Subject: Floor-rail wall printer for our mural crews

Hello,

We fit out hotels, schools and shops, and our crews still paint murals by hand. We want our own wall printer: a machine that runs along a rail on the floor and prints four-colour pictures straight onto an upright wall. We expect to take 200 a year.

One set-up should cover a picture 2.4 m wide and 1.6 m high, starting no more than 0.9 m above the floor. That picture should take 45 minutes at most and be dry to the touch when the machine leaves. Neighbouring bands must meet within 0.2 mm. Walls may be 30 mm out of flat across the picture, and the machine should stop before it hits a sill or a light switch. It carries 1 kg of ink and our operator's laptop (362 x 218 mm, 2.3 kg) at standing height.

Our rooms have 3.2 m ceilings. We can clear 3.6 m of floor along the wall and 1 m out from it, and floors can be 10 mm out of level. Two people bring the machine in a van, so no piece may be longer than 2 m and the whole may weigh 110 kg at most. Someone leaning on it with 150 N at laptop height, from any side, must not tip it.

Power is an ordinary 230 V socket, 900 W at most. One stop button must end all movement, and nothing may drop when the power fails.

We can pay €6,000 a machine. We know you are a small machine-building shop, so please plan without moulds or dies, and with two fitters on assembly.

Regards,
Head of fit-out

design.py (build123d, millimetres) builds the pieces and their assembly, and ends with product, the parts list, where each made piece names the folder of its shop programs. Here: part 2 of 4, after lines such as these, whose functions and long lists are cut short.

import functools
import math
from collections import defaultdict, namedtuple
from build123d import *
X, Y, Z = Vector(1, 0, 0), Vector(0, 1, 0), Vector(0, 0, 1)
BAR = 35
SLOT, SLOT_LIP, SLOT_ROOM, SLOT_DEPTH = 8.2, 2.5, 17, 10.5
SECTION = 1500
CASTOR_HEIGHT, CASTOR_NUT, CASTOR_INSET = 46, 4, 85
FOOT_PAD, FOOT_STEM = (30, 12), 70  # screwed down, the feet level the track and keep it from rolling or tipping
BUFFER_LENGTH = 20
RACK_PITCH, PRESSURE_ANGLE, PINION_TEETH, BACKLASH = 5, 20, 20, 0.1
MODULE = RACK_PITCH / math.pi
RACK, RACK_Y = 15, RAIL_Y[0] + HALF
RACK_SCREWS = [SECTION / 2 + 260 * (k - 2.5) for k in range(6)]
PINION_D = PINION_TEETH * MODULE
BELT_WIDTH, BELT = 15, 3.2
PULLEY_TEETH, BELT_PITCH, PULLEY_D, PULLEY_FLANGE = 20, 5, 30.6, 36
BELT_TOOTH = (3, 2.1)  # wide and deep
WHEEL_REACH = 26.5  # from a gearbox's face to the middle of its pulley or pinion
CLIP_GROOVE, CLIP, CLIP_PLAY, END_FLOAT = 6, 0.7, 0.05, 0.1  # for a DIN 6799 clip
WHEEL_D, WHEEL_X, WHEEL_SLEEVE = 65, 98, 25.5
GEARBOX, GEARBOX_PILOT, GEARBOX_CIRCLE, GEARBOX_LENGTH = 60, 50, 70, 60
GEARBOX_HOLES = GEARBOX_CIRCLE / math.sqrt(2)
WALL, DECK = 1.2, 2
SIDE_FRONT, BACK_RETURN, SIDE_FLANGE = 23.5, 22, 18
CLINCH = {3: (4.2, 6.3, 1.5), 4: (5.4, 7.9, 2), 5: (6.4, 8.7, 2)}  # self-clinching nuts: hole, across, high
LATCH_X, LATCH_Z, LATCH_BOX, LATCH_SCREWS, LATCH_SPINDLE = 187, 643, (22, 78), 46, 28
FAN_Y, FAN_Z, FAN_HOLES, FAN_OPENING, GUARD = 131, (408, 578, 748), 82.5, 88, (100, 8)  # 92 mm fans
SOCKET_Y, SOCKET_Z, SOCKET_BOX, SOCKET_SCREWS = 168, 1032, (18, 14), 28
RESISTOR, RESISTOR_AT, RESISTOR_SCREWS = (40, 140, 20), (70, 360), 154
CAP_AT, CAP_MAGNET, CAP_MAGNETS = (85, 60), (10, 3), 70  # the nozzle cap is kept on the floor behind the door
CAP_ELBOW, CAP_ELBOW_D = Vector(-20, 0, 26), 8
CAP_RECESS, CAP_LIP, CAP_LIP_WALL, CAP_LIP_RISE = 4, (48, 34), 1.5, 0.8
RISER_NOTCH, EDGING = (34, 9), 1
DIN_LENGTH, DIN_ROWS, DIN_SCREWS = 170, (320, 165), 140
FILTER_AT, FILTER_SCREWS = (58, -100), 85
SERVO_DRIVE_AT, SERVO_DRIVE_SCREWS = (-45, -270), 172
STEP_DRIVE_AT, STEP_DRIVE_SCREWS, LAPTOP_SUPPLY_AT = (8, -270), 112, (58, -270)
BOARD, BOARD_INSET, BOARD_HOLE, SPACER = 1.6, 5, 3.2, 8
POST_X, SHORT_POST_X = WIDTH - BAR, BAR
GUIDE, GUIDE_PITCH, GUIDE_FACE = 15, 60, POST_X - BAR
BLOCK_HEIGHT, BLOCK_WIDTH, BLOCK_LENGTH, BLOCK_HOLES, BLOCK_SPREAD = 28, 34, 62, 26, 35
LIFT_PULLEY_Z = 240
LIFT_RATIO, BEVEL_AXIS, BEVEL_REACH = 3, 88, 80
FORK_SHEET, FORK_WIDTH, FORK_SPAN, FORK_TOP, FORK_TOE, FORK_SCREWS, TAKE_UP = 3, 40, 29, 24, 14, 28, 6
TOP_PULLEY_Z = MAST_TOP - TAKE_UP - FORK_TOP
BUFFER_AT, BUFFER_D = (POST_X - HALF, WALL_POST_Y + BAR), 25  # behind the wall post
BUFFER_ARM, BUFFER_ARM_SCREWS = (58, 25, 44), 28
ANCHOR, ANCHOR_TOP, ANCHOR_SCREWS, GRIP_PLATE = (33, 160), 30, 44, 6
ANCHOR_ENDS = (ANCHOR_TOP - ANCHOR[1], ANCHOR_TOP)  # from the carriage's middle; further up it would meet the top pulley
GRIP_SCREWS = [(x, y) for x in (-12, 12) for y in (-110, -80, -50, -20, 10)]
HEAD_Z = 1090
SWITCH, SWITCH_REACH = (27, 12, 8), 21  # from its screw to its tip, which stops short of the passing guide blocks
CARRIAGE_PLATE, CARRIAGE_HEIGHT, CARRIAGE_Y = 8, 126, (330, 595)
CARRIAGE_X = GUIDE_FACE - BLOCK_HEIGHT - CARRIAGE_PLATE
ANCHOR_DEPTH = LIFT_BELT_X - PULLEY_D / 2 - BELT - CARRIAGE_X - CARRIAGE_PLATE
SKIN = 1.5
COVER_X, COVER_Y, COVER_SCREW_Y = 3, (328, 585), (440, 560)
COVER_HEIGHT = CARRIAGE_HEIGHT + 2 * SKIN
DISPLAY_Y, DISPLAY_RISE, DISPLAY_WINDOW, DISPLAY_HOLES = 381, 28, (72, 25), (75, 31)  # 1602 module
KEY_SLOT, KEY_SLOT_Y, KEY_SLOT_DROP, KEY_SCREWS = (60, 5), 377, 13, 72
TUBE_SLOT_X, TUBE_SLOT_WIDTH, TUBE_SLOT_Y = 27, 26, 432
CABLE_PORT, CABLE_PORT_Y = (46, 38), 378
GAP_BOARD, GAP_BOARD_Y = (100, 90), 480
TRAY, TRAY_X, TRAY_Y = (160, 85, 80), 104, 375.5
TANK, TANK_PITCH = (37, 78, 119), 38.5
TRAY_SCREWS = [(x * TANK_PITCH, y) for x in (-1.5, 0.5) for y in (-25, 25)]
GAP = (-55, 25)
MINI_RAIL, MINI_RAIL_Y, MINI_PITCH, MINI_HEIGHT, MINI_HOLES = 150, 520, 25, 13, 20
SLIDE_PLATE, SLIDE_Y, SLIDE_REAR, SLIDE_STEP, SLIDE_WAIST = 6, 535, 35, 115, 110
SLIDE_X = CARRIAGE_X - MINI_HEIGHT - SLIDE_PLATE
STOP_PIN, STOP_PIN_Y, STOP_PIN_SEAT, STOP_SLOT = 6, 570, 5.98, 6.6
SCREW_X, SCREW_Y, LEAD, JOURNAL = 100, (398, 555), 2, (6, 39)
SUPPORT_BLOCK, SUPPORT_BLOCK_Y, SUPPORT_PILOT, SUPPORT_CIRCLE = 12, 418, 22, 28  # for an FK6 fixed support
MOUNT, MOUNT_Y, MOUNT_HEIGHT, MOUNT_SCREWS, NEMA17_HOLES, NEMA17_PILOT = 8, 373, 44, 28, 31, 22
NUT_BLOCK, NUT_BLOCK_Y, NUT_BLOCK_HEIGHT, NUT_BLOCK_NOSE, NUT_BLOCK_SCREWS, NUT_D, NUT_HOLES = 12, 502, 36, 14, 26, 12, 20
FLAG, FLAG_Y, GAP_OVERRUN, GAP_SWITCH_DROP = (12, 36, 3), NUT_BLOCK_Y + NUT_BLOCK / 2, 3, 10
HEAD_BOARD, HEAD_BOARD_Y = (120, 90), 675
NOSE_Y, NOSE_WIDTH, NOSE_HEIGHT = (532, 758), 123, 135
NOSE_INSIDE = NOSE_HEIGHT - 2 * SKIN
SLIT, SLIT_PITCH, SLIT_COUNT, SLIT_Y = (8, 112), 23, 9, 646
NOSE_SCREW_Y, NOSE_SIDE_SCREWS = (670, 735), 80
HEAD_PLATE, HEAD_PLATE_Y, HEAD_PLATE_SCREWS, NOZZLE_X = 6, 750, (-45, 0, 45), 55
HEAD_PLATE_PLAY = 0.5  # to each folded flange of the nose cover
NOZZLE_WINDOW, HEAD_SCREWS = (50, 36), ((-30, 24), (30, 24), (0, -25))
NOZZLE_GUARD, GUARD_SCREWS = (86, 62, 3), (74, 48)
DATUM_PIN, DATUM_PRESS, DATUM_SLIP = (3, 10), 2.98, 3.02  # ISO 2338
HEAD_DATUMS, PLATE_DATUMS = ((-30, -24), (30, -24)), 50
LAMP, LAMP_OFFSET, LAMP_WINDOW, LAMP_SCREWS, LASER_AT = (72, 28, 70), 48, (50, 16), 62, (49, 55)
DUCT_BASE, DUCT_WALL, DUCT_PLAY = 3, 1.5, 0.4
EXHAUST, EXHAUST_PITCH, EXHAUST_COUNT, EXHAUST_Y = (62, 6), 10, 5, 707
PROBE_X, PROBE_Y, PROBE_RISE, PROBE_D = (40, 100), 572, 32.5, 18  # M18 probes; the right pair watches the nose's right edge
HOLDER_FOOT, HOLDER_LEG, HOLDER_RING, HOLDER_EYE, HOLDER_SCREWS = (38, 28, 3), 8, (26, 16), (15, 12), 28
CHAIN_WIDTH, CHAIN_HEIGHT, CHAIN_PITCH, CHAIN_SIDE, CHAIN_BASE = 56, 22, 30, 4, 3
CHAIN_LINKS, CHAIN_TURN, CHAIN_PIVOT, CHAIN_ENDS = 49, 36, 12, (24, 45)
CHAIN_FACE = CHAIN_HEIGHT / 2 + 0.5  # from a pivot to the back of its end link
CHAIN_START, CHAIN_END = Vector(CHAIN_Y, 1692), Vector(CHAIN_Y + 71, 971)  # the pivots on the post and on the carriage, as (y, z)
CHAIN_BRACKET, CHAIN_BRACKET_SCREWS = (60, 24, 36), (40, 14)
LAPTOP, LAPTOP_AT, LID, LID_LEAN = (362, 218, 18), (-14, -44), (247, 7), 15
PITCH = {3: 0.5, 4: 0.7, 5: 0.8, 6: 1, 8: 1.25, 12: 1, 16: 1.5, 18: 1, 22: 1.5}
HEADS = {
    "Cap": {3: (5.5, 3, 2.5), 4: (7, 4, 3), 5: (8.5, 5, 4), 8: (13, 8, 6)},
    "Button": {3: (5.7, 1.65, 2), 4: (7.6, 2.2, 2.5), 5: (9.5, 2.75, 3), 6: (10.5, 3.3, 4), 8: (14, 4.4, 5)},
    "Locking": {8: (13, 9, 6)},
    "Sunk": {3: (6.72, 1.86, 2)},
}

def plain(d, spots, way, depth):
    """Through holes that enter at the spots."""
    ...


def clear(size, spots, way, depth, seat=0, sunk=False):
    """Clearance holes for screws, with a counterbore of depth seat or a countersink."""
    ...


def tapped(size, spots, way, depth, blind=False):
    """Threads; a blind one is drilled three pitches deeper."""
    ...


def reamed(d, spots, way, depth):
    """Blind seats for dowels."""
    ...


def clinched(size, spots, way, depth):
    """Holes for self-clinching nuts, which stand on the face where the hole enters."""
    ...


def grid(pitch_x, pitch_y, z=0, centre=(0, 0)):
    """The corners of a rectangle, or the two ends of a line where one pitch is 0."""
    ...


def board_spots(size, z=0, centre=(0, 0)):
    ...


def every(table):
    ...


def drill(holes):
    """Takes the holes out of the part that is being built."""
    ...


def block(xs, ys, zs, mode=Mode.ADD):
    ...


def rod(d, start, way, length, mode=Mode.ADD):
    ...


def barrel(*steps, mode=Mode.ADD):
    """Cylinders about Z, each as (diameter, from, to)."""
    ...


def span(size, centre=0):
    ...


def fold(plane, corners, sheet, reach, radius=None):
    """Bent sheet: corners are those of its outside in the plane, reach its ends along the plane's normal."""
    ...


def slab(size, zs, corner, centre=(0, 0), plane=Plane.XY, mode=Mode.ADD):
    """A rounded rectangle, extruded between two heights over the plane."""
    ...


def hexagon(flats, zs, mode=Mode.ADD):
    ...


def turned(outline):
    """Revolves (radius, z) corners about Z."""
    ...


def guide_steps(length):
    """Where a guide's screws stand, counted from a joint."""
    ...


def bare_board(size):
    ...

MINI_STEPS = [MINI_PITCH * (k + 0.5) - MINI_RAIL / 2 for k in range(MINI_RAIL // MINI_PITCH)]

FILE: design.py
BUFFER_ARM_HOLES = {
    "plate": tapped(5, [(0, 0, z) for z in span(BUFFER_ARM_SCREWS)], X, 14, blind=True),
    "buffers": [hole for side in (-1, 1) for hole in tapped(6, [(BUFFER_AT[0] - CARRIAGE_X - CARRIAGE_PLATE, 0, side * BUFFER_ARM[2] / 2)], Z * -side, 14, blind=True)],
}


def make_buffer_arm():
    """Takes the carriage's two buffers round the wall post to the stops"""
    reach, width, height = BUFFER_ARM
    with BuildPart() as part:
        block((0, reach), span(width), span(height))
        drill(every(BUFFER_ARM_HOLES))
    return part.part


ANCHOR_HOLES = {
    "plate": tapped(4, grid(0, ANCHOR_SCREWS, ANCHOR_DEPTH), -Z, ANCHOR_DEPTH),
    "grip": tapped(4, [(x, y, ANCHOR_DEPTH) for x, y in GRIP_SCREWS], -Z, ANCHOR_DEPTH),
}


def make_belt_anchor():
    with BuildPart() as part:
        slab(ANCHOR, (0, ANCHOR_DEPTH), 2, (0, sum(ANCHOR_ENDS) / 2))
        drill(every(ANCHOR_HOLES))
    return part.part


GRIP_HOLES = clear(4, [(x, y, GRIP_PLATE) for x, y in GRIP_SCREWS], -Z, GRIP_PLATE)
GRIP_GROOVES = [ANCHOR_ENDS[0] + BELT_PITCH * (k + 0.5) for k in range(ANCHOR[1] // BELT_PITCH)]


def make_grip_plate():
    """Its grooves take sixteen teeth of each end of the lift belt; it is the limit switches' flag too"""
    width, depth = BELT_TOOTH
    with BuildPart() as part:
        block(span(ANCHOR[0]), ANCHOR_ENDS, (0, GRIP_PLATE))
        with BuildSketch(Plane.YZ):
            with Locations(*((y, 0) for y in GRIP_GROOVES)):
                SlotOverall(2 * depth, width, rotation=90)
        extrude(amount=ANCHOR[0], both=True, mode=Mode.SUBTRACT)
        drill(GRIP_HOLES)
    return part.part


MOUNT_REACH = CARRIAGE_X - SCREW_X
MOUNT_HOLES = {
    "motor": clear(3, grid(NEMA17_HOLES, NEMA17_HOLES, MOUNT), -Z, MOUNT),
    "plate": tapped(4, [(-MOUNT_REACH, y, MOUNT / 2) for y in span(MOUNT_SCREWS)], X, 10, blind=True),
}


def screw_bracket(thickness, pilot, holes):
    """Stands on the carriage plate, with a bore round the lead screw's axis."""
    with BuildPart() as part:
        slab((MOUNT_REACH + MOUNT_HEIGHT / 2, MOUNT_HEIGHT), (0, thickness), 2, ((MOUNT_HEIGHT / 2 - MOUNT_REACH) / 2, 0))
        barrel((pilot + 0.2, 0, thickness), mode=Mode.SUBTRACT)
        drill(every(holes))
    return part.part


def make_motor_mount():
    return screw_bracket(MOUNT, NEMA17_PILOT, MOUNT_HOLES)


SUPPORT_HOLES = SUPPORT_CIRCLE / math.sqrt(2)
SUPPORT_BLOCK_HOLES = {
    "support": tapped(3, grid(SUPPORT_HOLES, SUPPORT_HOLES, SUPPORT_BLOCK), -Z, SUPPORT_BLOCK),
    "plate": MOUNT_HOLES["plate"],
}


def make_support_block():
    """Takes the lead screw's thrust into the carriage plate, past the motor"""
    return screw_bracket(SUPPORT_BLOCK, SUPPORT_PILOT, SUPPORT_BLOCK_HOLES)


NUT_BLOCK_REACH = SLIDE_X - SCREW_X
NUT_BLOCK_HOLES = {
    "nut": plain(NUT_D + 0.5, [(0, 0, NUT_BLOCK)], -Z, NUT_BLOCK),
    "flange": tapped(3, grid(0, NUT_HOLES, NUT_BLOCK), -Z, NUT_BLOCK),
    "slide": tapped(3, [(-NUT_BLOCK_REACH, y, NUT_BLOCK / 2) for y in span(NUT_BLOCK_SCREWS)], X, 8, blind=True),
}


def make_nut_block():
    with BuildPart() as part:
        slab((NUT_BLOCK_REACH + NUT_BLOCK_NOSE, NUT_BLOCK_HEIGHT), (0, NUT_BLOCK), 2, ((NUT_BLOCK_NOSE - NUT_BLOCK_REACH) / 2, 0))
        drill(every(NUT_BLOCK_HOLES))
    return part.part


SLIDE_FRONT = HEAD_PLATE_Y - SLIDE_Y
SLIDE_HOLES = {
    "blocks": clear(3, [spot for y in span(2 * BLOCK_SPREAD) for spot in grid(MINI_HOLES, MINI_HOLES, 0, (0, y))], Z, SLIDE_PLATE, seat=1),
    "nut": clear(3, grid(0, NUT_BLOCK_SCREWS, SLIDE_PLATE, (FLAG_Y - SLIDE_Y, 0)), -Z, SLIDE_PLATE),
    "board": tapped(3, board_spots(HEAD_BOARD, 0, (HEAD_BOARD_Y - SLIDE_Y, 0)), Z, SLIDE_PLATE),
    "head": tapped(3, [(SLIDE_FRONT, y, SLIDE_PLATE / 2) for y in HEAD_PLATE_SCREWS], -X, 8, blind=True),
    "datums": reamed(DATUM_SLIP, [(SLIDE_FRONT, y, SLIDE_PLATE / 2) for y in span(PLATE_DATUMS)], -X, 6),
    "nose": [hole for side in (-1, 1) for hole in tapped(3, [(y - SLIDE_Y, side * NOSE_INSIDE / 2, SLIDE_PLATE / 2) for y in NOSE_SCREW_Y], Y * -side, 8, blind=True)],
}


def make_slide_plate():
    """Carries the nose; the slot's ends meet the stop pin"""
    with BuildPart() as part:
        with BuildSketch():
            with Locations((-SLIDE_REAR, 0)):
                Rectangle(SLIDE_REAR + SLIDE_STEP, SLIDE_WAIST, align=(Align.MIN, Align.CENTER))
            with Locations((SLIDE_STEP, 0)):
                Rectangle(SLIDE_FRONT - SLIDE_STEP, NOSE_INSIDE, align=(Align.MIN, Align.CENTER))
            fillet(vertices().filter_by_position(Axis.X, -SLIDE_REAR, SLIDE_STEP), 4.5)
            with Locations((STOP_PIN_Y - SLIDE_Y - sum(GAP) / 2, 0)):
                SlotOverall(GAP[1] - GAP[0] + STOP_PIN, STOP_SLOT, mode=Mode.SUBTRACT)
        extrude(amount=SLIDE_PLATE)
        drill(every(SLIDE_HOLES))
    return part.part


FLAG_HOLES = clear(3, grid(0, NUT_BLOCK_SCREWS, FLAG[2]), -Z, FLAG[2], sunk=True)


def make_gap_flag():
    """Steel on the slide plate's back; it passes 2 mm from the two limit switches"""
    with BuildPart() as part:
        slab(FLAG, (0, FLAG[2]), 2)
        drill(FLAG_HOLES)
    return part.part


HEAD_PLATE_HOLES = {
    "slide": clear(3, [(SLIDE_X + SLIDE_PLATE / 2 - NOZZLE_X, y, 0) for y in HEAD_PLATE_SCREWS], Z, HEAD_PLATE),
    "head": tapped(3, [(x, y, HEAD_PLATE) for x, y in HEAD_SCREWS], -Z, HEAD_PLATE),
    "guard": tapped(3, grid(*GUARD_SCREWS), Z, HEAD_PLATE),
    "datums": plain(DATUM_PRESS, [(x, y, 0) for x, y in (*HEAD_DATUMS, *((SLIDE_X + SLIDE_PLATE / 2 - NOZZLE_X, y) for y in span(PLATE_DATUMS)))], Z, HEAD_PLATE),
    "lamps": clear(3, grid(LAMP_SCREWS, 2 * LAMP_OFFSET), Z, HEAD_PLATE),
    "laser": tapped(12, [(*LASER_AT, HEAD_PLATE)], -Z, HEAD_PLATE),
    "nose": tapped(3, [(SKIN - NOZZLE_X, y, HEAD_PLATE / 2) for y in span(NOSE_SIDE_SCREWS)], X, 8, blind=True),
}


def make_head_plate():
    """Closes the nose and holds the lamps and the laser; two dowels square the head to it, and two square it to the slide"""
    with BuildPart() as part:
        slab((NOSE_WIDTH - SKIN, NOSE_INSIDE - 2 * HEAD_PLATE_PLAY), (0, HEAD_PLATE), 2, ((NOSE_WIDTH + SKIN) / 2 - NOZZLE_X, 0))
        slab(NOZZLE_WINDOW, (0, HEAD_PLATE), 4, mode=Mode.SUBTRACT)
        for y in span(2 * LAMP_OFFSET):
            slab(LAMP_WINDOW, (0, HEAD_PLATE), 4, (0, y), mode=Mode.SUBTRACT)
        drill(every(HEAD_PLATE_HOLES))
    return part.part


DUCT_HOLES = clear(3, grid(LAMP_SCREWS, 0), Z, DUCT_BASE)


def make_lamp_duct():
    """Keeps a lamp's heat from the head and its plate, and leads its air out through the nose cover"""
    width, height, length = LAMP
    room, mouth, rear = width + 2 * DUCT_PLAY, NOSE_INSIDE / 2 - LAMP_OFFSET - DUCT_PLAY, DUCT_BASE + length
    with BuildPart() as part:
        block(span(room + 2 * DUCT_WALL), (-height / 2 - DUCT_PLAY - DUCT_WALL, mouth), (0, rear))
        block(span(room), span(height + 2 * DUCT_PLAY), (DUCT_BASE, rear), Mode.SUBTRACT)
        block(span(room), (0, mouth), (DUCT_BASE, rear - DUCT_BASE), Mode.SUBTRACT)
        slab(LAMP_WINDOW, (0, DUCT_BASE), 4, mode=Mode.SUBTRACT)
        drill(DUCT_HOLES)
    return part.part


NOZZLE_GUARD_HOLES = clear(3, grid(*GUARD_SCREWS, NOZZLE_GUARD[2]), -Z, NOZZLE_GUARD[2], sunk=True)


def make_nozzle_guard():
    """Stands half a millimetre proud of the nozzles; the nozzle cap's magnets hold on it"""
    with BuildPart() as part:
        slab(NOZZLE_GUARD, (0, NOZZLE_GUARD[2]), 5)
        slab(NOZZLE_WINDOW, (0, NOZZLE_GUARD[2]), 4, mode=Mode.SUBTRACT)
        drill(NOZZLE_GUARD_HOLES)
    return part.part


CHAIN_BRACKET_Y = CHAIN_END.X - CHAIN_FACE
COVER_BOTTOM, COVER_TOP = span(COVER_HEIGHT, HEAD_Z)
COVER_WIDTH = CARRIAGE_X + CARRIAGE_PLATE - COVER_X
COVER_HOLES = {
    "plate": [hole for side in (-1, 1) for hole in clear(3, [(COVER_WIDTH - CARRIAGE_PLATE / 2, y - COVER_Y[0], side * COVER_HEIGHT / 2) for y in COVER_SCREW_Y], Z * -side, SKIN)],
    "display": plain(4.2, [(0, y, z) for y, z, _ in grid(*DISPLAY_HOLES, 0, (DISPLAY_Y - COVER_Y[0], DISPLAY_RISE))], X, SKIN),
    "keys": plain(4.2, [(0, y - COVER_Y[0], -KEY_SLOT_DROP) for y in span(KEY_SCREWS, KEY_SLOT_Y)], X, SKIN),
    "board": plain(4.2, [(0, y, z) for y, z, _ in board_spots(GAP_BOARD, 0, (GAP_BOARD_Y - COVER_Y[0], 0))], X, SKIN),
    "tray": clinched(3, [(TRAY_X + x - COVER_X, TRAY_Y + y - COVER_Y[0], CARRIAGE_HEIGHT / 2) for x, y in TRAY_SCREWS], Z, SKIN),
    "chain": clinched(3, grid(CHAIN_BRACKET_SCREWS[0], 0, -CARRIAGE_HEIGHT / 2, (SHORT_POST_X - COVER_X, CHAIN_BRACKET_Y - CHAIN_BRACKET_SCREWS[1] - COVER_Y[0])), -Z, SKIN),
}


def make_carriage_cover():
    """Fast to the carriage plate; the nose slides over it."""
    rear, length, top, bend = COVER_Y[0], COVER_Y[1] - COVER_Y[0], COVER_HEIGHT / 2, 2 * SKIN
    with BuildPart() as part:
        fold(Plane.ZX, [(-top, COVER_WIDTH), (-top, 0), (top, 0), (top, COVER_WIDTH)], SKIN, (bend, length))
        fold(Plane.XY, [(COVER_WIDTH, 0), (0, 0), (0, length)], SKIN, span(COVER_HEIGHT - 2 * bend))
        slab(DISPLAY_WINDOW, (0, SKIN), 2, (DISPLAY_Y - rear, DISPLAY_RISE), Plane.YZ, Mode.SUBTRACT)
        slab(KEY_SLOT, (0, SKIN), 2, (KEY_SLOT_Y - rear, -KEY_SLOT_DROP), Plane.YZ, Mode.SUBTRACT)
        slab((TUBE_SLOT_WIDTH, 2 * (COVER_Y[1] - TUBE_SLOT_Y)), (top - SKIN, top), 8, (TUBE_SLOT_X - COVER_X, length), mode=Mode.SUBTRACT)
        slab(CABLE_PORT, (-top, SKIN - top), 6, (SHORT_POST_X - COVER_X, CABLE_PORT_Y - rear), mode=Mode.SUBTRACT)
        drill(every(COVER_HOLES))
    return part.part


NOSE_HOLES = {
    "slide": [hole for side in (-1, 1) for hole in clear(3, [(SLIDE_X + SLIDE_PLATE / 2, y - NOSE_Y[0], side * NOSE_HEIGHT / 2) for y in NOSE_SCREW_Y], Z * -side, SKIN)],
    "head": clear(3, [(0, HEAD_PLATE_Y + HEAD_PLATE / 2 - NOSE_Y[0], z) for z in span(NOSE_SIDE_SCREWS)], X, SKIN),
    "studs": [hole for side in (-1, 1) for x in PROBE_X for hole in plain(3, grid(HOLDER_SCREWS, 0, side * NOSE_INSIDE / 2, (x, PROBE_Y - NOSE_Y[0])), Z * side, SKIN)],
}


def make_nose_cover():
    top = NOSE_HEIGHT / 2
    with BuildPart() as part:
        fold(Plane.ZX, [(-top, NOSE_WIDTH), (-top, 0), (top, 0), (top, NOSE_WIDTH)], SKIN, (0, NOSE_Y[1] - NOSE_Y[0]))
        with BuildSketch(Plane.YZ):
            with Locations((SLIT_Y - NOSE_Y[0], 0)):
                with GridLocations(SLIT_PITCH, 0, SLIT_COUNT, 1):
                    SlotOverall(SLIT[1], SLIT[0], rotation=90)
        extrude(amount=SKIN, mode=Mode.SUBTRACT)
        with BuildSketch():
            with Locations((NOZZLE_X, EXHAUST_Y - NOSE_Y[0])):
                with GridLocations(0, EXHAUST_PITCH, 1, EXHAUST_COUNT):
                    SlotOverall(*EXHAUST)
        extrude(amount=top, both=True, mode=Mode.SUBTRACT)
        drill(every(NOSE_HOLES))
    return part.part


TRAY_HOLES = clear(3, [(x, y, WALL) for x, y in TRAY_SCREWS], -Z, WALL)


def make_tank_tray():
    length, width, height = TRAY
    with BuildPart() as part:
        fold(Plane.ZX, [(height, -length / 2), (0, -length / 2), (0, length / 2), (height, length / 2)], WALL, span(width - 4 * WALL))
        fold(Plane.YZ, [(-width / 2, height), (-width / 2, 0), (width / 2, 0), (width / 2, height)], WALL, span(length - 4 * WALL))
        drill(TRAY_HOLES)
    return part.part


CHAIN_SCREW_RISE = (CHAIN_ENDS[0] - 7, CHAIN_ENDS[1] - 16)
CHAIN_BRACKET_HOLES = {
    "cover": clear(3, grid(CHAIN_BRACKET_SCREWS[0], 0, -DECK, (0, -CHAIN_BRACKET_SCREWS[1])), Z, DECK),
    "chain": clinched(4, [(x, -DECK, CHAIN_END.Y + CHAIN_SCREW_RISE[1] - COVER_BOTTOM) for x in span(BAR)], Y, DECK),
}


def make_chain_bracket():
    width, foot, leg = CHAIN_BRACKET
    with BuildPart() as part:
        fold(Plane.YZ, [(-foot, 0), (0, 0), (0, -leg)], DECK, span(width))
        drill(every(CHAIN_BRACKET_HOLES))
    return part.part


HOLDER_HOLES = clear(3, grid(HOLDER_SCREWS, 0, HOLDER_FOOT[2]), -Z, HOLDER_FOOT[2])


def make_probe_holder():
    """A ring on an open leg; the probe's two nuts clamp the ring."""
    (ring, length), foot = HOLDER_RING, HOLDER_FOOT[2]
    neck = PROBE_RISE - PROBE_D / 2
    with BuildPart() as part:
        slab(HOLDER_FOOT, (0, foot), 4)
        with BuildSketch(Plane.YZ):
            Polygon((-HOLDER_FOOT[1] / 2, foot), (HOLDER_FOOT[1] / 2, foot), (HOLDER_FOOT[1] / 2, neck - 9), (length / 2, neck - 5), (length / 2, neck),
                    (-length / 2, neck), (-length / 2, neck - 5), (-HOLDER_FOOT[1] / 2, neck - 9), align=None)
            with Locations((0, foot + 1.5 + HOLDER_EYE[1] / 2)):
                SlotOverall(*HOLDER_EYE, mode=Mode.SUBTRACT)
        extrude(amount=HOLDER_LEG / 2, both=True)
        rod(ring, (0, -length / 2, PROBE_RISE), Y, length)
        rod(PROBE_D + 0.5, (0, -length / 2, PROBE_RISE), Y, length, Mode.SUBTRACT)
        drill(HOLDER_HOLES)
    return part.part


# ---------------------------------------------------------------- standard parts, to their catalogue sizes


def make_screw(kind, d, length):
    r, lead = d / 2, min(0.12 * d, 0.6)
    shank = [(0, -length), (r - lead, -length), (r, lead - length)]
    with BuildPart() as part:
        if kind == "Set":
            turned([*shank, (r, 0), (0, 0)])
            hexagon(d / 2, (-d / 2, 0), Mode.SUBTRACT)
        else:
            across, high, key = HEADS[kind][d]
            rim = across / 2
            if kind == "Sunk":
                turned([*shank, (r, -high), (rim, 0), (0, 0)])
                hexagon(key, (-high, 0), Mode.SUBTRACT)
            elif kind in ("Cap", "Locking"):
                turned([*shank, (r, 0), (rim, 0), (rim, 0.9 * high), (0.9 * rim, high), (0, high)])
                hexagon(key, (0.45 * high, high), Mode.SUBTRACT)
            else:
                with BuildSketch(Plane.XZ):
                    with BuildLine():
                        Polyline((0.4 * rim, high), (0, high), *shank, (r, 0), (rim, 0), (rim, 0.15 * high))
                        ThreePointArc((rim, 0.15 * high), (0.75 * rim, 0.66 * high), (0.4 * rim, high))
                    make_face()
                revolve(axis=Axis.Z)
                hexagon(key, (0.4 * high, high), Mode.SUBTRACT)
    return part.part


def make_nut(d, flats, high, collar=0):
    with BuildPart() as part:
        hexagon(flats, (0, high))
        if collar:
            barrel((0.88 * flats, high, high + collar))
        barrel((d, 0, high + collar), mode=Mode.SUBTRACT)
    return part.part


def make_ring(bore, outside, high):
    with BuildPart() as part:
        barrel((outside, 0, high))
        barrel((bore, 0, high), mode=Mode.SUBTRACT)
    return part.part


def make_clinch_nut(d):
    shank, across, high = CLINCH[d]
    with BuildPart() as part:
        barrel((across, 0, high), (shank, -0.9, 0))
        barrel((d, -0.9, high), mode=Mode.SUBTRACT)
    return part.part


def t_nut_holes(d):
    return tapped(d, [(0, 0, -0.5)], -Z, 8)


def make_t_nut(d):
    """For slot 8; z = 0 is the profile's face."""
    half = [(3.9, -0.5), (3.9, -SLOT_LIP), (8, -SLOT_LIP), (8, -7), (6.5, -8.5)]
    with BuildPart() as part:
        with BuildSketch(Plane.YZ):
            Polygon(*reversed(half), *((-u, v) for u, v in half), align=None)
        extrude(amount=8, both=True)
        drill(t_nut_holes(d))
    return part.part


def make_clip():
    with BuildPart() as part:
        barrel((12, 0, CLIP))
        barrel((CLIP_GROOVE, 0, CLIP), mode=Mode.SUBTRACT)
        block((0, 6), span(5.3), (0, CLIP), Mode.SUBTRACT)
    return part.part


def make_pin(d, length, lead=0.5):
    with BuildPart() as part:
        barrel((d, 0, length))
        chamfer(edges().filter_by(GeomType.CIRCLE), lead)
    return part.part


SPACER_HOLES = tapped(3, [(0, 0, SPACER)], -Z, 6)


def make_spacer():
    with BuildPart() as part:
        hexagon(5, (0, SPACER))
        barrel((3, -5, 0))
        drill(SPACER_HOLES)
    return part.part


def make_buffer(d, stud, length):
    with BuildPart() as part:
        barrel((d, 0, BUFFER_LENGTH))
        fillet(edges().sort_by(Axis.Z)[-1], 1.5)
        barrel((stud, -length, 0))
    return part.part


def make_gland():
    with BuildPart() as part:
        hexagon(19, (0, 3.5))
        turned([(0, -8), (8, -8), (8, 0), (7.6, 0), (7.6, 5.5), (10.6, 5.5), (10.6, 19), (7.6, 25), (0, 25)])
        barrel((8.4, -8, 25), mode=Mode.SUBTRACT)
    return part.part


def make_grommet(hole, sheet):
    seat = hole / 2
    with BuildPart() as part:
        turned([(seat - 2, -1.5), (seat + 1, -1.5), (seat + 1, 0), (seat, 0), (seat, sheet), (seat + 3, sheet), (seat + 3, sheet + 2), (seat - 2, sheet + 2)])
    return part.part


def make_edging(size, corner, sheet, end=None):
    """A rubber channel round the edge of a window; in a notch it stops at end."""
    with BuildPart() as part:
        slab(size, (0, sheet), corner)
        for lip in ((-EDGING, 0), (sheet, sheet + EDGING)):
            slab([side + 2 * EDGING for side in size], lip, corner + EDGING)
        slab([side - 2 * EDGING for side in size], (-EDGING, sheet + EDGING), corner - EDGING, mode=Mode.SUBTRACT)
        if end is not None:
            block(span(2 * size[0]), (end, size[1]), (-EDGING, sheet + EDGING), Mode.SUBTRACT)
    return part.part


# ---------------------------------------------------------------- bought units: wheels, guides and drives

FOOT_TOP = FOOT_PAD[1] + FOOT_STEM


def make_levelling_foot():
    pad, high = FOOT_PAD
    with BuildPart() as part:
        turned([(0, 0), (pad / 2, 0), (pad / 2, high / 2), (7, high), (4, high), (4, FOOT_TOP), (0, FOOT_TOP)])
        hexagon(13, (high, high + 5))
    return part.part


CASTOR_AXLE = Vector(-14, 0, 18 - CASTOR_HEIGHT)


def make_castor_fork():
    with BuildPart() as part:
        barrel((8, 0, 20), (30, -8, 0))
        with BuildSketch(Plane.XZ):
            Polygon((-11, -6), (-21, -28), (-18, -34), (-10, -34), (11, -6), align=None)
        extrude(amount=10.5, both=True)
        block((-30, 30), span(17), (-40, -8), Mode.SUBTRACT)
        rod(5, CASTOR_AXLE - Y * 12, Y, 24)
    return part.part


def make_castor_wheel():
    with BuildPart() as part:
        rod(36, CASTOR_AXLE - Y * 8, Y, 16)
        fillet(edges().filter_by(GeomType.CIRCLE), 3)
        rod(5.1, CASTOR_AXLE - Y * 8, Y, 16, Mode.SUBTRACT)
    return part.part


def make_hub(length, seat):
    """The fixed hub of a wheel on ball bearings; seat gives the wheel's two faces."""
    with BuildPart() as part:
        barrel((12, 0, length), (20, seat[0] + 2, seat[1] - 2))
        barrel((8.1, 0, length), mode=Mode.SUBTRACT)
    return part.part


def hollow_for_hub(seat):
    barrel((16, *seat), (20.1, seat[0] + 1.95, seat[1] - 1.95), mode=Mode.SUBTRACT)


WHEEL_FACES = (1.5, WHEEL_SLEEVE - 1)


def make_load_wheel():
    with BuildPart() as part:
        barrel((WHEEL_D, *WHEEL_FACES))
        fillet(edges().filter_by(GeomType.CIRCLE), 2.5)
        with BuildSketch(Plane.XY.offset(WHEEL_FACES[1])):  # pockets between the ribs
            Circle(WHEEL_D / 2 - 8)
            Circle(13, mode=Mode.SUBTRACT)
            for turn in range(0, 180, 45):
                Rectangle(WHEEL_D, 3, rotation=turn, mode=Mode.SUBTRACT)
        extrude(amount=-8, mode=Mode.SUBTRACT)
        hollow_for_hub(WHEEL_FACES)
    return part.part


def pulley_rim(middle):
    (near, far), (width, depth) = span(BELT_WIDTH + 1.5, middle), BELT_TOOTH
    with BuildSketch() as teeth:
        Circle(PULLEY_D / 2)
        with PolarLocations(PULLEY_D / 2 - depth + width / 2, PULLEY_TEETH, 180 / PULLEY_TEETH):
            Circle(width / 2, mode=Mode.SUBTRACT)
    extrude(Plane.XY.offset(near) * teeth.sketch.face(), amount=far - near)
    barrel((PULLEY_FLANGE, near - 1, near), (PULLEY_FLANGE, far, far + 1))


HUB_HOLES = tapped(4, [(-13, 0, 13)], X, 6.5)


def keyed_hub():
    """z = 0 is the gearbox's face; bore 14 with a keyway for DIN 6885 5 x 5."""
    barrel((26, 9, WHEEL_REACH))
    barrel((14.02, 0, 40), mode=Mode.SUBTRACT)
    block((0, 9.3), span(5.02), (0, 40), Mode.SUBTRACT)
    drill(HUB_HOLES)


def make_pulley():
    with BuildPart() as part:
        pulley_rim(WHEEL_REACH)
        keyed_hub()
    return part.part


def make_rack_pinion():
    pitch, pressure = PINION_D / 2, math.radians(PRESSURE_ANGLE)
    base, root, tip = pitch * math.cos(pressure), pitch - 1.25 * MODULE, pitch + MODULE

    def flank(radius, side):
        roll = math.acos(base / max(radius, base))
        angle = (RACK_PITCH / 2 - BACKLASH) / PINION_D + math.tan(pressure) - pressure - math.tan(roll) + roll
        return radius * math.cos(angle), side * radius * math.sin(angle)

    with BuildSketch() as tooth:
        with BuildLine():
            for side in (-1, 1):
                Spline(*(flank(base + (tip - base) * k / 5, side) for k in range(6)))
            Line(flank(tip, -1), flank(tip, 1))
            Polyline(flank(base, -1), (0, 0), flank(base, 1))
        make_face()
    with BuildSketch() as wheel:
        Circle(root)
        with PolarLocations(0, PINION_TEETH):
            add(tooth.sketch)
    with BuildPart() as part:
        extrude(Plane.XY.offset(WHEEL_REACH - RACK / 2) * wheel.sketch.face(), amount=RACK)
        keyed_hub()
    return part.part


RACK_THREADS = tapped(4, [(x, 0, 0) for x in RACK_SCREWS], Z, 7, blind=True)

def make_rack():
    """Both ends are cut in the middle of a gap, so the pitch runs on over the track's joint."""
    slope, root = math.tan(math.radians(PRESSURE_ANGLE)), RACK - 2.25 * MODULE
    foot, crest = RACK_PITCH / 4 + 1.25 * MODULE * slope, RACK_PITCH / 4 - MODULE * slope
    teeth = [(RACK_PITCH * (k + 0.5) + x, z) for k in range(SECTION // RACK_PITCH) for x, z in ((-foot, root), (-crest, RACK), (crest, RACK), (foot, root))]
    with BuildPart() as part:
        with BuildSketch(Plane.XZ.offset(-RACK / 2)):
            Polygon((0, root), (0, 0), (SECTION, 0), (SECTION, root), *reversed(teeth), align=None)
        extrude(amount=RACK)
        drill(RACK_THREADS)
    return part.part


TOP_SLEEVE = FORK_SPAN - 2 * FORK_SHEET
TOP_PULLEY_FACES = span(BELT_WIDTH + 3.5, TOP_SLEEVE / 2)


def make_top_pulley():
    with BuildPart() as part:
        pulley_rim(TOP_SLEEVE / 2)
        hollow_for_hub(TOP_PULLEY_FACES)
    return part.part


def make_lift_belt():
    rise = TOP_PULLEY_Z - LIFT_PULLEY_Z
    with BuildPart() as part:
        with BuildSketch():
            with Locations((0, rise / 2)):
                SlotCenterToCenter(rise, PULLEY_D + 2 * BELT, rotation=90)
                SlotCenterToCenter(rise, PULLEY_D, rotation=90, mode=Mode.SUBTRACT)
        extrude(amount=BELT_WIDTH / 2, both=True)
    return part.part


def hollow(steps, play=0.1):
    """The room in a case for the shaft that these steps describe."""
    barrel(*((d + play, start - play, end + play) for d, start, end in steps), mode=Mode.SUBTRACT)


OUTPUT_SHAFT = ((39, -24, -8), (17, -8, 3), (14, 3, 35))
BEVEL_SHAFT = ((20, -BEVEL_AXIS - 12, -24), (44, 15.1 - BEVEL_AXIS, 21 - BEVEL_AXIS))
Pinion = namedtuple("Pinion", "steps bore collar screw")  # the collar's ends, and the place of its screw across the slit
SUN_SHAFT = Pinion(((30, -56.5, -42), (20, -42, -36), (8, -36, -24.5)), 6.35, (-56.5, -38.5), (-3, 8, -49))
BEVEL_INPUT = Pinion(((30, 11, 20), (20, 20, 57), (36, 57, BEVEL_REACH - 5)), 14, (BEVEL_REACH - 30.5, BEVEL_REACH - 5), (-3, 11, 63))
GEARBOX_FACE_HOLES = tapped(5, grid(GEARBOX_HOLES, GEARBOX_HOLES), -Z, 10)
NEMA23_HOLES = 47.14
TRAVEL_GEARBOX_HOLES = GEARBOX_FACE_HOLES + tapped(4, grid(NEMA23_HOLES, NEMA23_HOLES, -GEARBOX_LENGTH), Z, 10)
LIFT_GEARBOX_HOLES = GEARBOX_FACE_HOLES + tapped(5, [(x, BEVEL_REACH, z - BEVEL_AXIS) for x, z, _ in grid(GEARBOX_HOLES, GEARBOX_HOLES)], -Y, 10)


def gearbox_nose():
    slab((GEARBOX, GEARBOX), (-12, 0), 4)
    barrel((GEARBOX_PILOT, 0, 3), (GEARBOX - 1, -GEARBOX_LENGTH, -12))


def make_travel_gearbox():
    with BuildPart() as part:
        gearbox_nose()
        slab((GEARBOX, GEARBOX), (-GEARBOX_LENGTH, 14 - GEARBOX_LENGTH), 4)
        hollow(OUTPUT_SHAFT + SUN_SHAFT.steps)
        rod(9, SUN_SHAFT.screw, -X, GEARBOX, Mode.SUBTRACT)  # port for the key
        barrel((38.2, -GEARBOX_LENGTH, -56.5), mode=Mode.SUBTRACT)
        drill(TRAVEL_GEARBOX_HOLES)
    return part.part


def make_output_shaft(steps):
    with BuildPart() as part:
        barrel(*steps)
        block((4, 9), span(5), (10, 33))
    return part.part


def collar_holes(pinion):
    _, y, z = pinion.screw
    return clear(4, [(-20, y, z)], X, 20, seat=17) + tapped(4, [(0.5, y, z)], X, 12)


def make_pinion(pinion):
    """A gearbox's input, with the slit collar that grips the motor's shaft."""
    with BuildPart() as part:
        barrel(*pinion.steps)
        barrel((pinion.bore, *pinion.collar), mode=Mode.SUBTRACT)
        block(span(1), (0, GEARBOX), pinion.collar, Mode.SUBTRACT)
        drill(collar_holes(pinion))
    return part.part


def make_lift_gearbox():
    neck = Plane((0, 0, -BEVEL_AXIS), x_dir=X, z_dir=Y)
    with BuildPart() as part:
        gearbox_nose()
        slab((GEARBOX, GEARBOX), span(GEARBOX, -BEVEL_AXIS), 4)
        rod(GEARBOX - 4, neck.origin, Y, BEVEL_REACH)
        slab((GEARBOX, GEARBOX), (BEVEL_REACH - 12, BEVEL_REACH), 4, plane=neck)
        hollow(OUTPUT_SHAFT + BEVEL_SHAFT)
        for d, start, end in (*BEVEL_INPUT.steps, (GEARBOX_PILOT, BEVEL_REACH - 5, BEVEL_REACH)):
            rod(d + 0.1, neck.origin + Y * (start - 0.1), Y, end - start + 0.2, Mode.SUBTRACT)
        rod(9, neck.from_local_coords(BEVEL_INPUT.screw), -X, GEARBOX, Mode.SUBTRACT)  # port for the key
        drill(LIFT_GEARBOX_HOLES)
    return part.part


Motor = namedtuple("Motor", "frame length pilot rotor holes")
TRAVEL_MOTOR = Motor(57, 76, (38.1, 0, 1.6), ((8, -70, -62), (36, -62, -14), (6.35, -14, 21)), clear(4, grid(NEMA23_HOLES, NEMA23_HOLES, -5), Z, 5))
LIFT_MOTOR = Motor(60, 150, (GEARBOX_PILOT, 0, 3), ((24, -142, -138), (8, -138, -112), (42, -112, -106), (14, -106, -84), (30, -84, -20), (14, -20, 30)),
                   clear(5, grid(GEARBOX_HOLES, GEARBOX_HOLES, -8), Z, 8))  # encoder disc, brake disc, magnets, shaft
GAP_MOTOR = Motor(42, 40, (NEMA17_PILOT, 0, 2), ((5, -37, -31), (24, -31, -9), (5, -9, 24)), tapped(3, grid(NEMA17_HOLES, NEMA17_HOLES), -Z, 4.5))


def make_stator(motor):
    frame, length, pilot, rotor, holes = motor
    with BuildPart() as part:
        slab((frame, frame), (-length, 0), 4)
        for hole in holes:
            if not hole.thread:
                x, y, z = hole.at
                block(span(12, x + math.copysign(1, x)), span(12, y + math.copysign(1, y)), (-length, z), Mode.SUBTRACT)
        barrel(pilot)
        block((-frame / 2 - 6, -frame / 2), span(16), (4 - length, 16 - length))  # keyed socket
        hollow(rotor)
        drill(holes)
    return part.part


def make_rotor(motor):
    with BuildPart() as part:
        barrel(*motor.rotor)
    return part.part


def guide_section(width, height, waist, play=0):
    """A profile rail with a ball groove in each flank."""
    side = width / 2 + play
    half = [(side, 0), (side, waist - 2 + play), (side - 1.2, waist - 0.8 + play), (side - 1.2, waist + 0.8 - play), (side, waist + 2 - play), (side, height + play)]
    with BuildSketch(Plane.YZ) as section:
        Polygon(*half, *((-u, v) for u, v in reversed(half)), align=None)
    return section.sketch


LIFT_RAIL, GAP_RAIL = (GUIDE, GUIDE, 10.5), (12, 8, 5.5)


def guide_holes(length):
    return clear(4, [(x, 0, GUIDE) for x in guide_steps(length)], -Z, GUIDE, seat=5.3)


MINI_RAIL_HOLES = clear(3, [(MINI_RAIL / 2 + x, 0, 8) for x in MINI_STEPS], -Z, 8, seat=4.5)
BLOCK_THREADS = tapped(4, grid(BLOCK_HOLES, BLOCK_HOLES, BLOCK_HEIGHT), -Z, 5)
MINI_THREADS = tapped(3, grid(MINI_HOLES, MINI_HOLES, MINI_HEIGHT), -Z, 3.5)


def make_guide(rail, length, holes):
    with BuildPart() as part:
        extrude(guide_section(*rail), amount=length, dir=X)
        drill(holes)
    return part.part


def make_guide_block(rail, length, width, zs, holes):
    with BuildPart() as part:
        block(span(length), span(width - 1), (zs[0], zs[1] - 0.5))  # end caps and wipers
        block(span(0.66 * length), span(width), zs)
        extrude(guide_section(*rail, 0.04), amount=length, both=True, mode=Mode.SUBTRACT)
        drill(holes)
    return part.part


COUPLING_HOLES = tapped(4, [(-9.5, 0, 6)], X, 7.6) + tapped(4, [(-9.5, 0, 20)], X, 7.1)


def make_coupling():
    with BuildPart() as part:
        barrel((19, 0, 25))
        barrel((5.02, 0, 13.5), (JOURNAL[0] + 0.02, 13.5, 25), mode=Mode.SUBTRACT)
        drill(COUPLING_HOLES)
    return part.part


def make_lead_screw():
    """Its end is turned and threaded for the fixed support."""
    with BuildPart() as part:
        barrel((JOURNAL[0], 0, JOURNAL[1]), (8, JOURNAL[1], SCREW_Y[1] - SCREW_Y[0]))
        chamfer(faces().filter_by(Axis.Z).sort_by(Axis.Z)[0].edges() + faces().sort_by(Axis.Z)[-1].edges(), 0.5)
    return part.part


SUPPORT_RING = ((11, -20, -15.2), (9.5, -15.2, -9), (14, -9, 1), (9.5, 1, 7))  # lock nut, collar, inner rings, collar
SUPPORT_CASE_HOLES = clear(3, grid(SUPPORT_HOLES, SUPPORT_HOLES, 7), -Z, 7, seat=3.3)


def make_support_case():
    """FK6, with a preloaded pair of angular contact bearings; z = 0 is the flange's seat."""
    with BuildPart() as part:
        barrel((36, 0, 7))
        block(span(28), span(28), (0, 7), Mode.INTERSECT)
        barrel((SUPPORT_PILOT, -15, 0))
        hollow(SUPPORT_RING[1:])
        drill(SUPPORT_CASE_HOLES)
    return part.part


def make_support_ring():
    with BuildPart() as part:
        barrel(*SUPPORT_RING)
        barrel((JOURNAL[0], -20, 7), mode=Mode.SUBTRACT)
    return part.part


LEAD_NUT_HOLES = clear(3, grid(0, NUT_HOLES, -3.5), Z, 3.5)


def make_lead_nut():
    with BuildPart() as part:
        barrel((26, -3.5, 0), (NUT_D, 0, 26))
        barrel((8.1, -3.5, 26), mode=Mode.SUBTRACT)
        drill(LEAD_NUT_HOLES)
    return part.part


SWITCH_HOLES = clear(3, [(0, 0, SWITCH[2])], -Z, SWITCH[2], seat=3)


def make_limit_switch():
    with BuildPart() as part:
        slab(SWITCH, (0, SWITCH[2]), 1.5, (SWITCH_REACH - SWITCH[0] / 2, 0))
        drill(SWITCH_HOLES)
    return part.part


CHAIN_INSIDE, CHAIN_PLAY = CHAIN_WIDTH / 2 - CHAIN_SIDE, 0.2


def chain_cheeks(pivots, length, outer):
    """Two cheeks along X from the first pivot; at each pivot the outer link has the eye and the inner link the pin."""
    for side in (-1, 1):
        way, middle = Z * side, CHAIN_INSIDE + CHAIN_SIDE / 2
        block((0, length), span(CHAIN_HEIGHT - 1), span(CHAIN_SIDE, side * middle))
        for x in pivots:
            rod(CHAIN_HEIGHT, X * x + way * CHAIN_INSIDE, way, CHAIN_SIDE)
            lap = X * x + way * (middle + (CHAIN_PLAY if outer else -CHAIN_PLAY) / 2)
            rod(CHAIN_HEIGHT + 3 * CHAIN_PLAY, lap, -way if outer else way, CHAIN_SIDE, Mode.SUBTRACT)
            rod(CHAIN_PIVOT + CHAIN_PLAY * outer, X * x + way * CHAIN_INSIDE, way, CHAIN_SIDE, Mode.SUBTRACT if outer else Mode.ADD)


def make_chain_link(outer):
    with BuildPart() as part:
        for y in span(CHAIN_HEIGHT - 2):
            block(span(12, CHAIN_PITCH / 2), span(2, y), span(2 * CHAIN_INSIDE + 2))
        chain_cheeks((0, CHAIN_PITCH), CHAIN_PITCH, outer)
    return part.part


def chain_end_holes(k):
    return clear(4, [(CHAIN_SCREW_RISE[k], CHAIN_FACE - CHAIN_BASE, z) for z in span(BAR)], Y, CHAIN_BASE)


def make_chain_end(k):
    """An end link that pivots both ways, so the moving run may lean."""
    with BuildPart() as part:
        block((CHAIN_HEIGHT / 2 - 2, CHAIN_ENDS[k]), (CHAIN_FACE - CHAIN_BASE, CHAIN_FACE), span(2 * CHAIN_INSIDE + 2))
        drill(chain_end_holes(k))
        chain_cheeks((0,), CHAIN_ENDS[k], False)
    return part.part


def chain_pivots(turns):
    """The pivots from the post to the carriage, as (y, z)."""
    pivots, way = [CHAIN_START], -Y
    for turn in turns:
        way = way.rotate(Axis.Z, turn)
        pivots.append(pivots[-1] + way * CHAIN_PITCH)
    return pivots


def chain_turns(lift):
    """Each link's angle to the one before it: the bend rolls half as far as the carriage goes."""
    straight, bent = (CHAIN_LINKS - 5 + (CHAIN_START.Y - CHAIN_END.Y - lift) / CHAIN_PITCH) / 2, 5
    for _ in range(30):
        turns = [CHAIN_TURN * max(0, min(k + 1, straight + bent) - max(k, straight)) for k in range(CHAIN_LINKS)]
        miss = chain_pivots(turns)[-1] - CHAIN_END - Y * lift
        straight, bent = straight + miss.Y / (2 * CHAIN_PITCH), bent + miss.X / (CHAIN_PITCH * (CHAIN_LINKS - straight))
    return turns


CHAIN_TURNS = chain_turns(0)
CHAIN_PIVOTS = [Vector(SHORT_POST_X, pivot.X, pivot.Y) for pivot in chain_pivots(CHAIN_TURNS)]


# ---------------------------------------------------------------- bought units: cabinet

FAN_THREADS = tapped(4, grid(FAN_HOLES, FAN_HOLES), -Z, 12)
FAN_GUARD_HOLES = clear(4, grid(FAN_HOLES, FAN_HOLES, GUARD[1]), -Z, GUARD[1], seat=3)


def make_fan():
    with BuildPart() as part:
        slab((92, 92), (-25, 0), 5)
        barrel((FAN_OPENING, -25, 0), mode=Mode.SUBTRACT)
        barrel((36, -25, -1))
        block(span(90), span(4), (-25, -22))
        block(span(4), span(90), (-25, -22))
        with Locations((0, 0, -11)):
            with PolarLocations(28, 7):
                Box(26, 22, 1.2, rotation=(45, 0, 0))
        drill(FAN_THREADS)
    return part.part


def make_fan_guard():
    size, depth = GUARD
    with BuildPart() as part:
        slab((size, size), (0, depth), 6)
        chamfer(faces().sort_by(Axis.Z)[-1].edges(), 1.5)
        barrel((FAN_OPENING - 2, 0, depth - 2.5), mode=Mode.SUBTRACT)
        with BuildSketch():
            for radius in (42, 35, 28, 21):
                Circle(radius)
                Circle(radius - 4, mode=Mode.SUBTRACT)
            for turn in (45, 135):
                Rectangle(size, 3, rotation=turn, mode=Mode.SUBTRACT)
        extrude(amount=depth, mode=Mode.SUBTRACT)
        drill(FAN_GUARD_HOLES)
    return part.part


LATCH_THREADS = tapped(3, grid(0, 2 * LATCH_SCREWS), Z, 4.5)
CAM_Z = SIDE_FRONT + WALL + 0.4
SPINDLE_THREADS = tapped(5, [(0, 0, -CAM_Z - 2.8)], Z, 10)


def make_latch_case():
    with BuildPart() as part:
        with BuildSketch():
            SlotOverall(110, 34, rotation=90)
        extrude(amount=5)
        chamfer(faces().sort_by(Axis.Z)[-1].edges(), 1.5)
        slab(LATCH_BOX, (-18, 0), 2)
        slab((19, 80), (2, 5), 8, mode=Mode.SUBTRACT)
        rod(10.1, (0, LATCH_SPINDLE, -18), Z, 23, Mode.SUBTRACT)
        drill(LATCH_THREADS)
    return part.part


def make_latch_handle():
    with BuildPart() as part:
        slab((15, 72), (5.1, 8.5), 7, (0, -27))
        barrel((14, 2.1, 5.1), (10, -18.1, 2.1), (14, -CAM_Z, -18.1))
        block(span(8), span(8), (-CAM_Z - 2.8, -CAM_Z))
        rod(9, (0, -54, 7.5), Z, 1, Mode.SUBTRACT)  # lock barrel
        drill(SPINDLE_THREADS)
    return part.part


def make_latch_cam():
    with BuildPart() as part:
        slab((53, 18), (-CAM_Z - 3, -CAM_Z), 6, (17.5, 0))
        block(span(8.1), span(8.1), (-CAM_Z - 3, -CAM_Z), Mode.SUBTRACT)
    return part.part


SOCKET_THREADS = tapped(3, grid(SOCKET_SCREWS, 0), Z, 4.5)


def make_usb_socket():
    with BuildPart() as part:
        slab((36, 26), (0, 5), 3)
        slab(SOCKET_BOX, (-16, 0), 1)
        block(span(9), span(8), (-5, 5), Mode.SUBTRACT)
        drill(SOCKET_THREADS)
    return part.part


def make_panel_switch(name):
    with BuildPart() as part:
        barrel((21, -42, -12), (22, -12, 0), (29, 0, 10))
        if name == "Stop button":
            barrel((20, 10, 18), (40, 18, 28))
            fillet(edges().sort_by(Axis.Z)[-1], 5)
        elif name == "Reset button":
            barrel((23, 10, 11))
        else:
            slab((8, 26), (10, 24), 3)
    return part.part


RESISTOR_HOLES = clear(4, grid(0, RESISTOR_SCREWS, 2), -Z, 2)


def make_resistor():
    width, length, height = RESISTOR
    with BuildPart() as part:
        slab((width, RESISTOR_SCREWS + 12), (0, 2), 3)
        block(span(width), span(length), (2, height))
        with Locations((0, 0, height)):
            with GridLocations(6, 0, 6, 1):
                Box(3, length, 4, mode=Mode.SUBTRACT)
        drill(RESISTOR_HOLES)
    return part.part


def make_nozzle_cap():
    """Seals the nozzles from air and light while the printer is parked; a syringe on its port primes and purges all four colours.
    Its lip reaches through the guard's window and bears on the head's face.
    The port is an elbow, so that the syringe lies between the drawn-back nose and the wall."""
    with BuildPart() as part:
        slab(NOZZLE_GUARD[:2], (0, 10), 5)
        slab(NOZZLE_WINDOW, (0, CAP_RECESS), 4, mode=Mode.SUBTRACT)
        slab(CAP_LIP, (-CAP_LIP_RISE, CAP_RECESS), 4)
        slab([size - 2 * CAP_LIP_WALL for size in CAP_LIP], (-CAP_LIP_RISE, CAP_RECESS), 4 - CAP_LIP_WALL, mode=Mode.SUBTRACT)
        for point in grid(CAP_MAGNETS, 0):
            rod(CAP_MAGNET[0] + 0.1, point, Z, CAP_MAGNET[1], Mode.SUBTRACT)
        rod(CAP_ELBOW_D, (CAP_ELBOW.X, 0, 10), Z, CAP_ELBOW.Z + CAP_ELBOW_D / 2 - 10)
        rod(4, CAP_ELBOW, X, CAP_ELBOW_D / 2 + 7)
        rod(3, X * CAP_ELBOW.X, Z, CAP_ELBOW.Z + 2, Mode.SUBTRACT)
        rod(2, CAP_ELBOW, X, CAP_ELBOW_D / 2 + 7, Mode.SUBTRACT)
    return part.part


def make_syringe():
    with BuildPart() as part:
        barrel((10, 0, 9), (31, 9, 125), (18, 125, 143), (30, 143, 145))
        slab((52, 32), (123, 125), 12)
        barrel((3.96, 0, 7), (2, 7, 11), mode=Mode.SUBTRACT)
    return part.part


DIN_HOLES = clear(4, grid(DIN_SCREWS, 0, 1), -Z, 1)


def make_din_rail():
    """Top hat 35 x 7.5 to EN 60715."""
    with BuildPart() as part:
        block(span(DIN_LENGTH), span(35), (6.5, 7.5))
        block(span(DIN_LENGTH), span(27), (0, 7.5))
        block(span(DIN_LENGTH), span(25), (1, 7.5), Mode.SUBTRACT)
        drill(DIN_HOLES)
    return part.part


DIN_UNITS = {  # row, place on the rail, width, height, depth
    "Breaker": (0, -62, 36, 82, 72), "Contactor": (0, -22, 36, 84, 66), "Safety relay": (0, 12, 22.5, 84, 114), "Terminals": (0, 54, 54, 50, 46),
    "Control supply": (1, -50, 63, 125, 120), "Motor supply": (1, 8, 40, 125, 120), "Head supply": (1, 51, 32, 125, 108),
}


def make_din_unit(name):
    _, _, width, height, depth = DIN_UNITS[name]
    with BuildPart() as part:
        block(span(width), span(height), (4.5, depth - 12))
        block(span(width), span(height - 28), (depth - 12, depth))
        block(span(width), span(35), (6.5, 7.5), Mode.SUBTRACT)
        block(span(width), span(33.8), (4.5, 7.5), Mode.SUBTRACT)
        for y in span(39):
            block(span(width), span(1.6, y), (4.5, 24), Mode.SUBTRACT)  # frees the clip's arms
        with Locations((0, 0, depth - 12)):
            with GridLocations(9, height - 14, int(width // 9), 2):
                Cylinder(2.5, 6, mode=Mode.SUBTRACT)  # terminal screws
    return part.part


FOOTED_UNITS = {  # place on the panel, screw pitch, width, height, depth, fins
    "Mains filter": (FILTER_AT, FILTER_SCREWS, 46, 70, 36, 0),
    "Servo drive": (SERVO_DRIVE_AT, SERVO_DRIVE_SCREWS, 44, 158, 130, 9),
    "Stepper drive": (STEP_DRIVE_AT, STEP_DRIVE_SCREWS, 34, 100, 76, 5),
    "Laptop supply": (LAPTOP_SUPPLY_AT, STEP_DRIVE_SCREWS, 30, 100, 97, 0),
}


def foot_holes(name):
    return clear(4, grid(0, FOOTED_UNITS[name][1], 2), -Z, 2)


def make_footed_unit(name):
    _, pitch, width, height, depth, fins = FOOTED_UNITS[name]
    with BuildPart() as part:
        slab((width, pitch + 10), (0, 2), 3)
        block(span(width), span(height), (2, depth))
        for k in range(fins):
            block((width / 2 - 9, width / 2), span(height), span(6, 14 + 12 * k), Mode.SUBTRACT)
        drill(foot_holes(name))
    return part.part


def make_print_board(size):
    """A bought board with its processor, heat sink and two rows of sockets."""
    length, width = size
    with BuildPart() as part:
        add(bare_board(size))
        block(span(24, -12), span(24), (BOARD, 4))
        block(span(22, 26), span(28), (BOARD, 10))
        for y in span(width - 12):
            block(span(length - 36), span(8, y), (BOARD, 10))
    return part.part


def make_mains_plug():
    with BuildPart() as part:
        rod(36, (0, 0, 0), X, 20)
        rod(22, (0, 0, 0), -X, 22)
        rod(12, (-22, 0, 0), -X, 18)
        for y in span(19):
            rod(4.8, (20, y, 0), X, 19)
    return part.part


def make_laptop():
    (width, depth, thick), (tall, lid), feet = LAPTOP, LID, 3
    deck = feet + thick
    hinge = Plane((0, depth - lid, deck), x_dir=X, z_dir=(-Y).rotate(Axis.X, -LID_LEAN))
    with BuildPart() as part:
        slab((width, depth), (feet, deck), 6, (width / 2, depth / 2))
        with Locations((width / 2, depth / 2, feet / 2)):
            with GridLocations(width - 26, depth - 30, 2, 2):
                Cylinder(6, feet)
        slab((92, 56), (deck - 0.6, deck), 3, (width / 2 - 20, 42), mode=Mode.SUBTRACT)
        slab((width - 30, 112), (deck - 2, deck), 3, (width / 2, 138), mode=Mode.SUBTRACT)
        with Locations((width / 2, 138, deck - 1.2)):
            with GridLocations(19, 18, 17, 6):
                Box(16, 15, 1.6)
        slab((width, tall), (-lid, 0), 6, (width / 2, tall / 2), hinge)
        slab((width - 20, tall - 40), (-1, 0), 1, (width / 2, tall / 2 + 5), hinge, Mode.SUBTRACT)
        for x in span(width - 60, width / 2):
            rod(11, (x - 12, depth - 6, deck + 1), X, 24)
    return part.part


# ---------------------------------------------------------------- bought units: carriage

DISPLAY_BOARD_HOLES = plain(BOARD_HOLE, grid(*DISPLAY_HOLES, BOARD), -Z, BOARD)


def make_display():
    with BuildPart() as part:
        block(span(80), span(36), (0, BOARD))
        slab([size - 0.7 for size in DISPLAY_WINDOW], (-SPACER - 0.5, 0), 2)
        block(span(42), span(18), (BOARD, 7))
        drill(DISPLAY_BOARD_HOLES)
    return part.part


KEY_ROW_HOLES = plain(BOARD_HOLE, grid(KEY_SCREWS, 0, BOARD), -Z, BOARD)


def make_key_row():
    """Forward, back, follow and set gap."""
    with BuildPart() as part:
        block(span(KEY_SCREWS + 8), span(14), (0, BOARD))
        for k in range(4):
            slab((KEY_SLOT[0] / 4 - 2, KEY_SLOT[1] - 1), (-SPACER - 1, 0), 1.5, (KEY_SLOT[0] / 4 * (k - 1.5), 0))
        block(span(15, 18), span(6), (BOARD, 7))
        drill(KEY_ROW_HOLES)
    return part.part


def make_tank():
    width, depth, height = TANK
    with BuildPart() as part:
        slab(TANK, (0, height), 4)
        slab((width - 6, depth - 6), (0, 2.5), 2, mode=Mode.SUBTRACT)
        slab((width - 3, depth - 3), (4, height - 1.5), 2.5, mode=Mode.SUBTRACT)
        rod(26, (0, -20, height), Z, 10)  # vented cap
        rod(6, (0, 20, height), Z, 1.5)  # outlet of the dip tube
        rod(1.5, (0, -20, height - 2), Z, 12, Mode.SUBTRACT)
        rod(2, (0, 20, height - 2), Z, 4, Mode.SUBTRACT)
    return part.part


INK_PORTS = [14 * (k - 1.5) for k in range(4)]
PRINT_HEAD_HOLES = clear(3, [(x, y, 4) for x, y in HEAD_SCREWS], -Z, 4)


def make_print_head():
    with BuildPart() as part:
        slab((69, 59), (0, 4), 3)
        slab([size - 1 for size in NOZZLE_WINDOW], (0.5 - HEAD_PLATE - NOZZLE_GUARD[2], 0), 4)
        slab((60, 38), (4, 24), 2)
        with Locations(*((x, 0, 27) for x in INK_PORTS)):
            Cylinder(2, 6)
        drill(PRINT_HEAD_HOLES + plain(DATUM_SLIP, [(x, y, 0) for x, y in HEAD_DATUMS], Z, 4))
    return part.part


def make_damper():
    """Its valve opens only while the head draws ink, so the tanks above it don't make the nozzles weep."""
    with BuildPart() as part:
        slab((12, 32), (0, 44), 2)
        barrel((6, 44, 50))
        barrel((3.96, 0, 7), mode=Mode.SUBTRACT)
    return part.part


LAMP_THREADS = tapped(3, grid(LAMP_SCREWS, 0), Z, 8)


def make_lamp():
    """Its fan draws air in at the rear and blows it out between the fins on one side."""
    width, height, length = LAMP
    with BuildPart() as part:
        block(span(width), span(height), (0, length))
        slab([size - 1 for size in LAMP_WINDOW], (-HEAD_PLATE - DUCT_BASE, 0), 4)
        with Locations((0, 8, 39)):
            with GridLocations(8, 0, 8, 1):
                Box(4, 12, 50, mode=Mode.SUBTRACT)
        barrel((height - 4, length - 10, length), mode=Mode.SUBTRACT)
        drill(LAMP_THREADS)
    return part.part


def make_laser():
    with BuildPart() as part:
        barrel((12, -HEAD_PLATE, 0), (15, 0, 32))
        barrel((6, -HEAD_PLATE, -4), mode=Mode.SUBTRACT)
    return part.part


def make_heater():
    with BuildPart() as part:
        slab((16, 50), (0, 1.5), 2)
    return part.part


def make_probe():
    with BuildPart() as part:
        barrel((PROBE_D, -30, 28), (15, -62, -30), (9, -72, -62))
        barrel((14, 27, 28), mode=Mode.SUBTRACT)
    return part.part


# ---------------------------------------------------------------- list of pieces


def threads(holes):
    return [{"male": False, "d": h.d, "pitch": h.thread, "from": list(h.at), "to": list(h.at + h.way * h.depth)} for h in holes if h.thread]


def male(d, start, end):
    return [{"male": True, "d": d, "pitch": PITCH[d], "from": [0, 0, start], "to": [0, 0, end]}]


def fine_thread(is_male, start):
    """M6 x 0.75 under the fixed support's lock nut."""
    return [{"male": is_male, "d": JOURNAL[0], "pitch": 0.75, "from": [0, 0, start], "to": [0, 0, start + 4.8]}]


def made(maker, material, finish):
    return maker, {"folder": maker.__name__.removeprefix("make_"), "material": material, "finish": finish}


def unit(name, maker, material, finish, grams, thread=None):
    return maker, {"bought": name, "material": material, "finish": finish, "grams": grams, **({"threads": thread} if thread else {})}


def standard(name, maker, finish="zinc steel"):
    return maker, {"bought": name, "finish": finish}
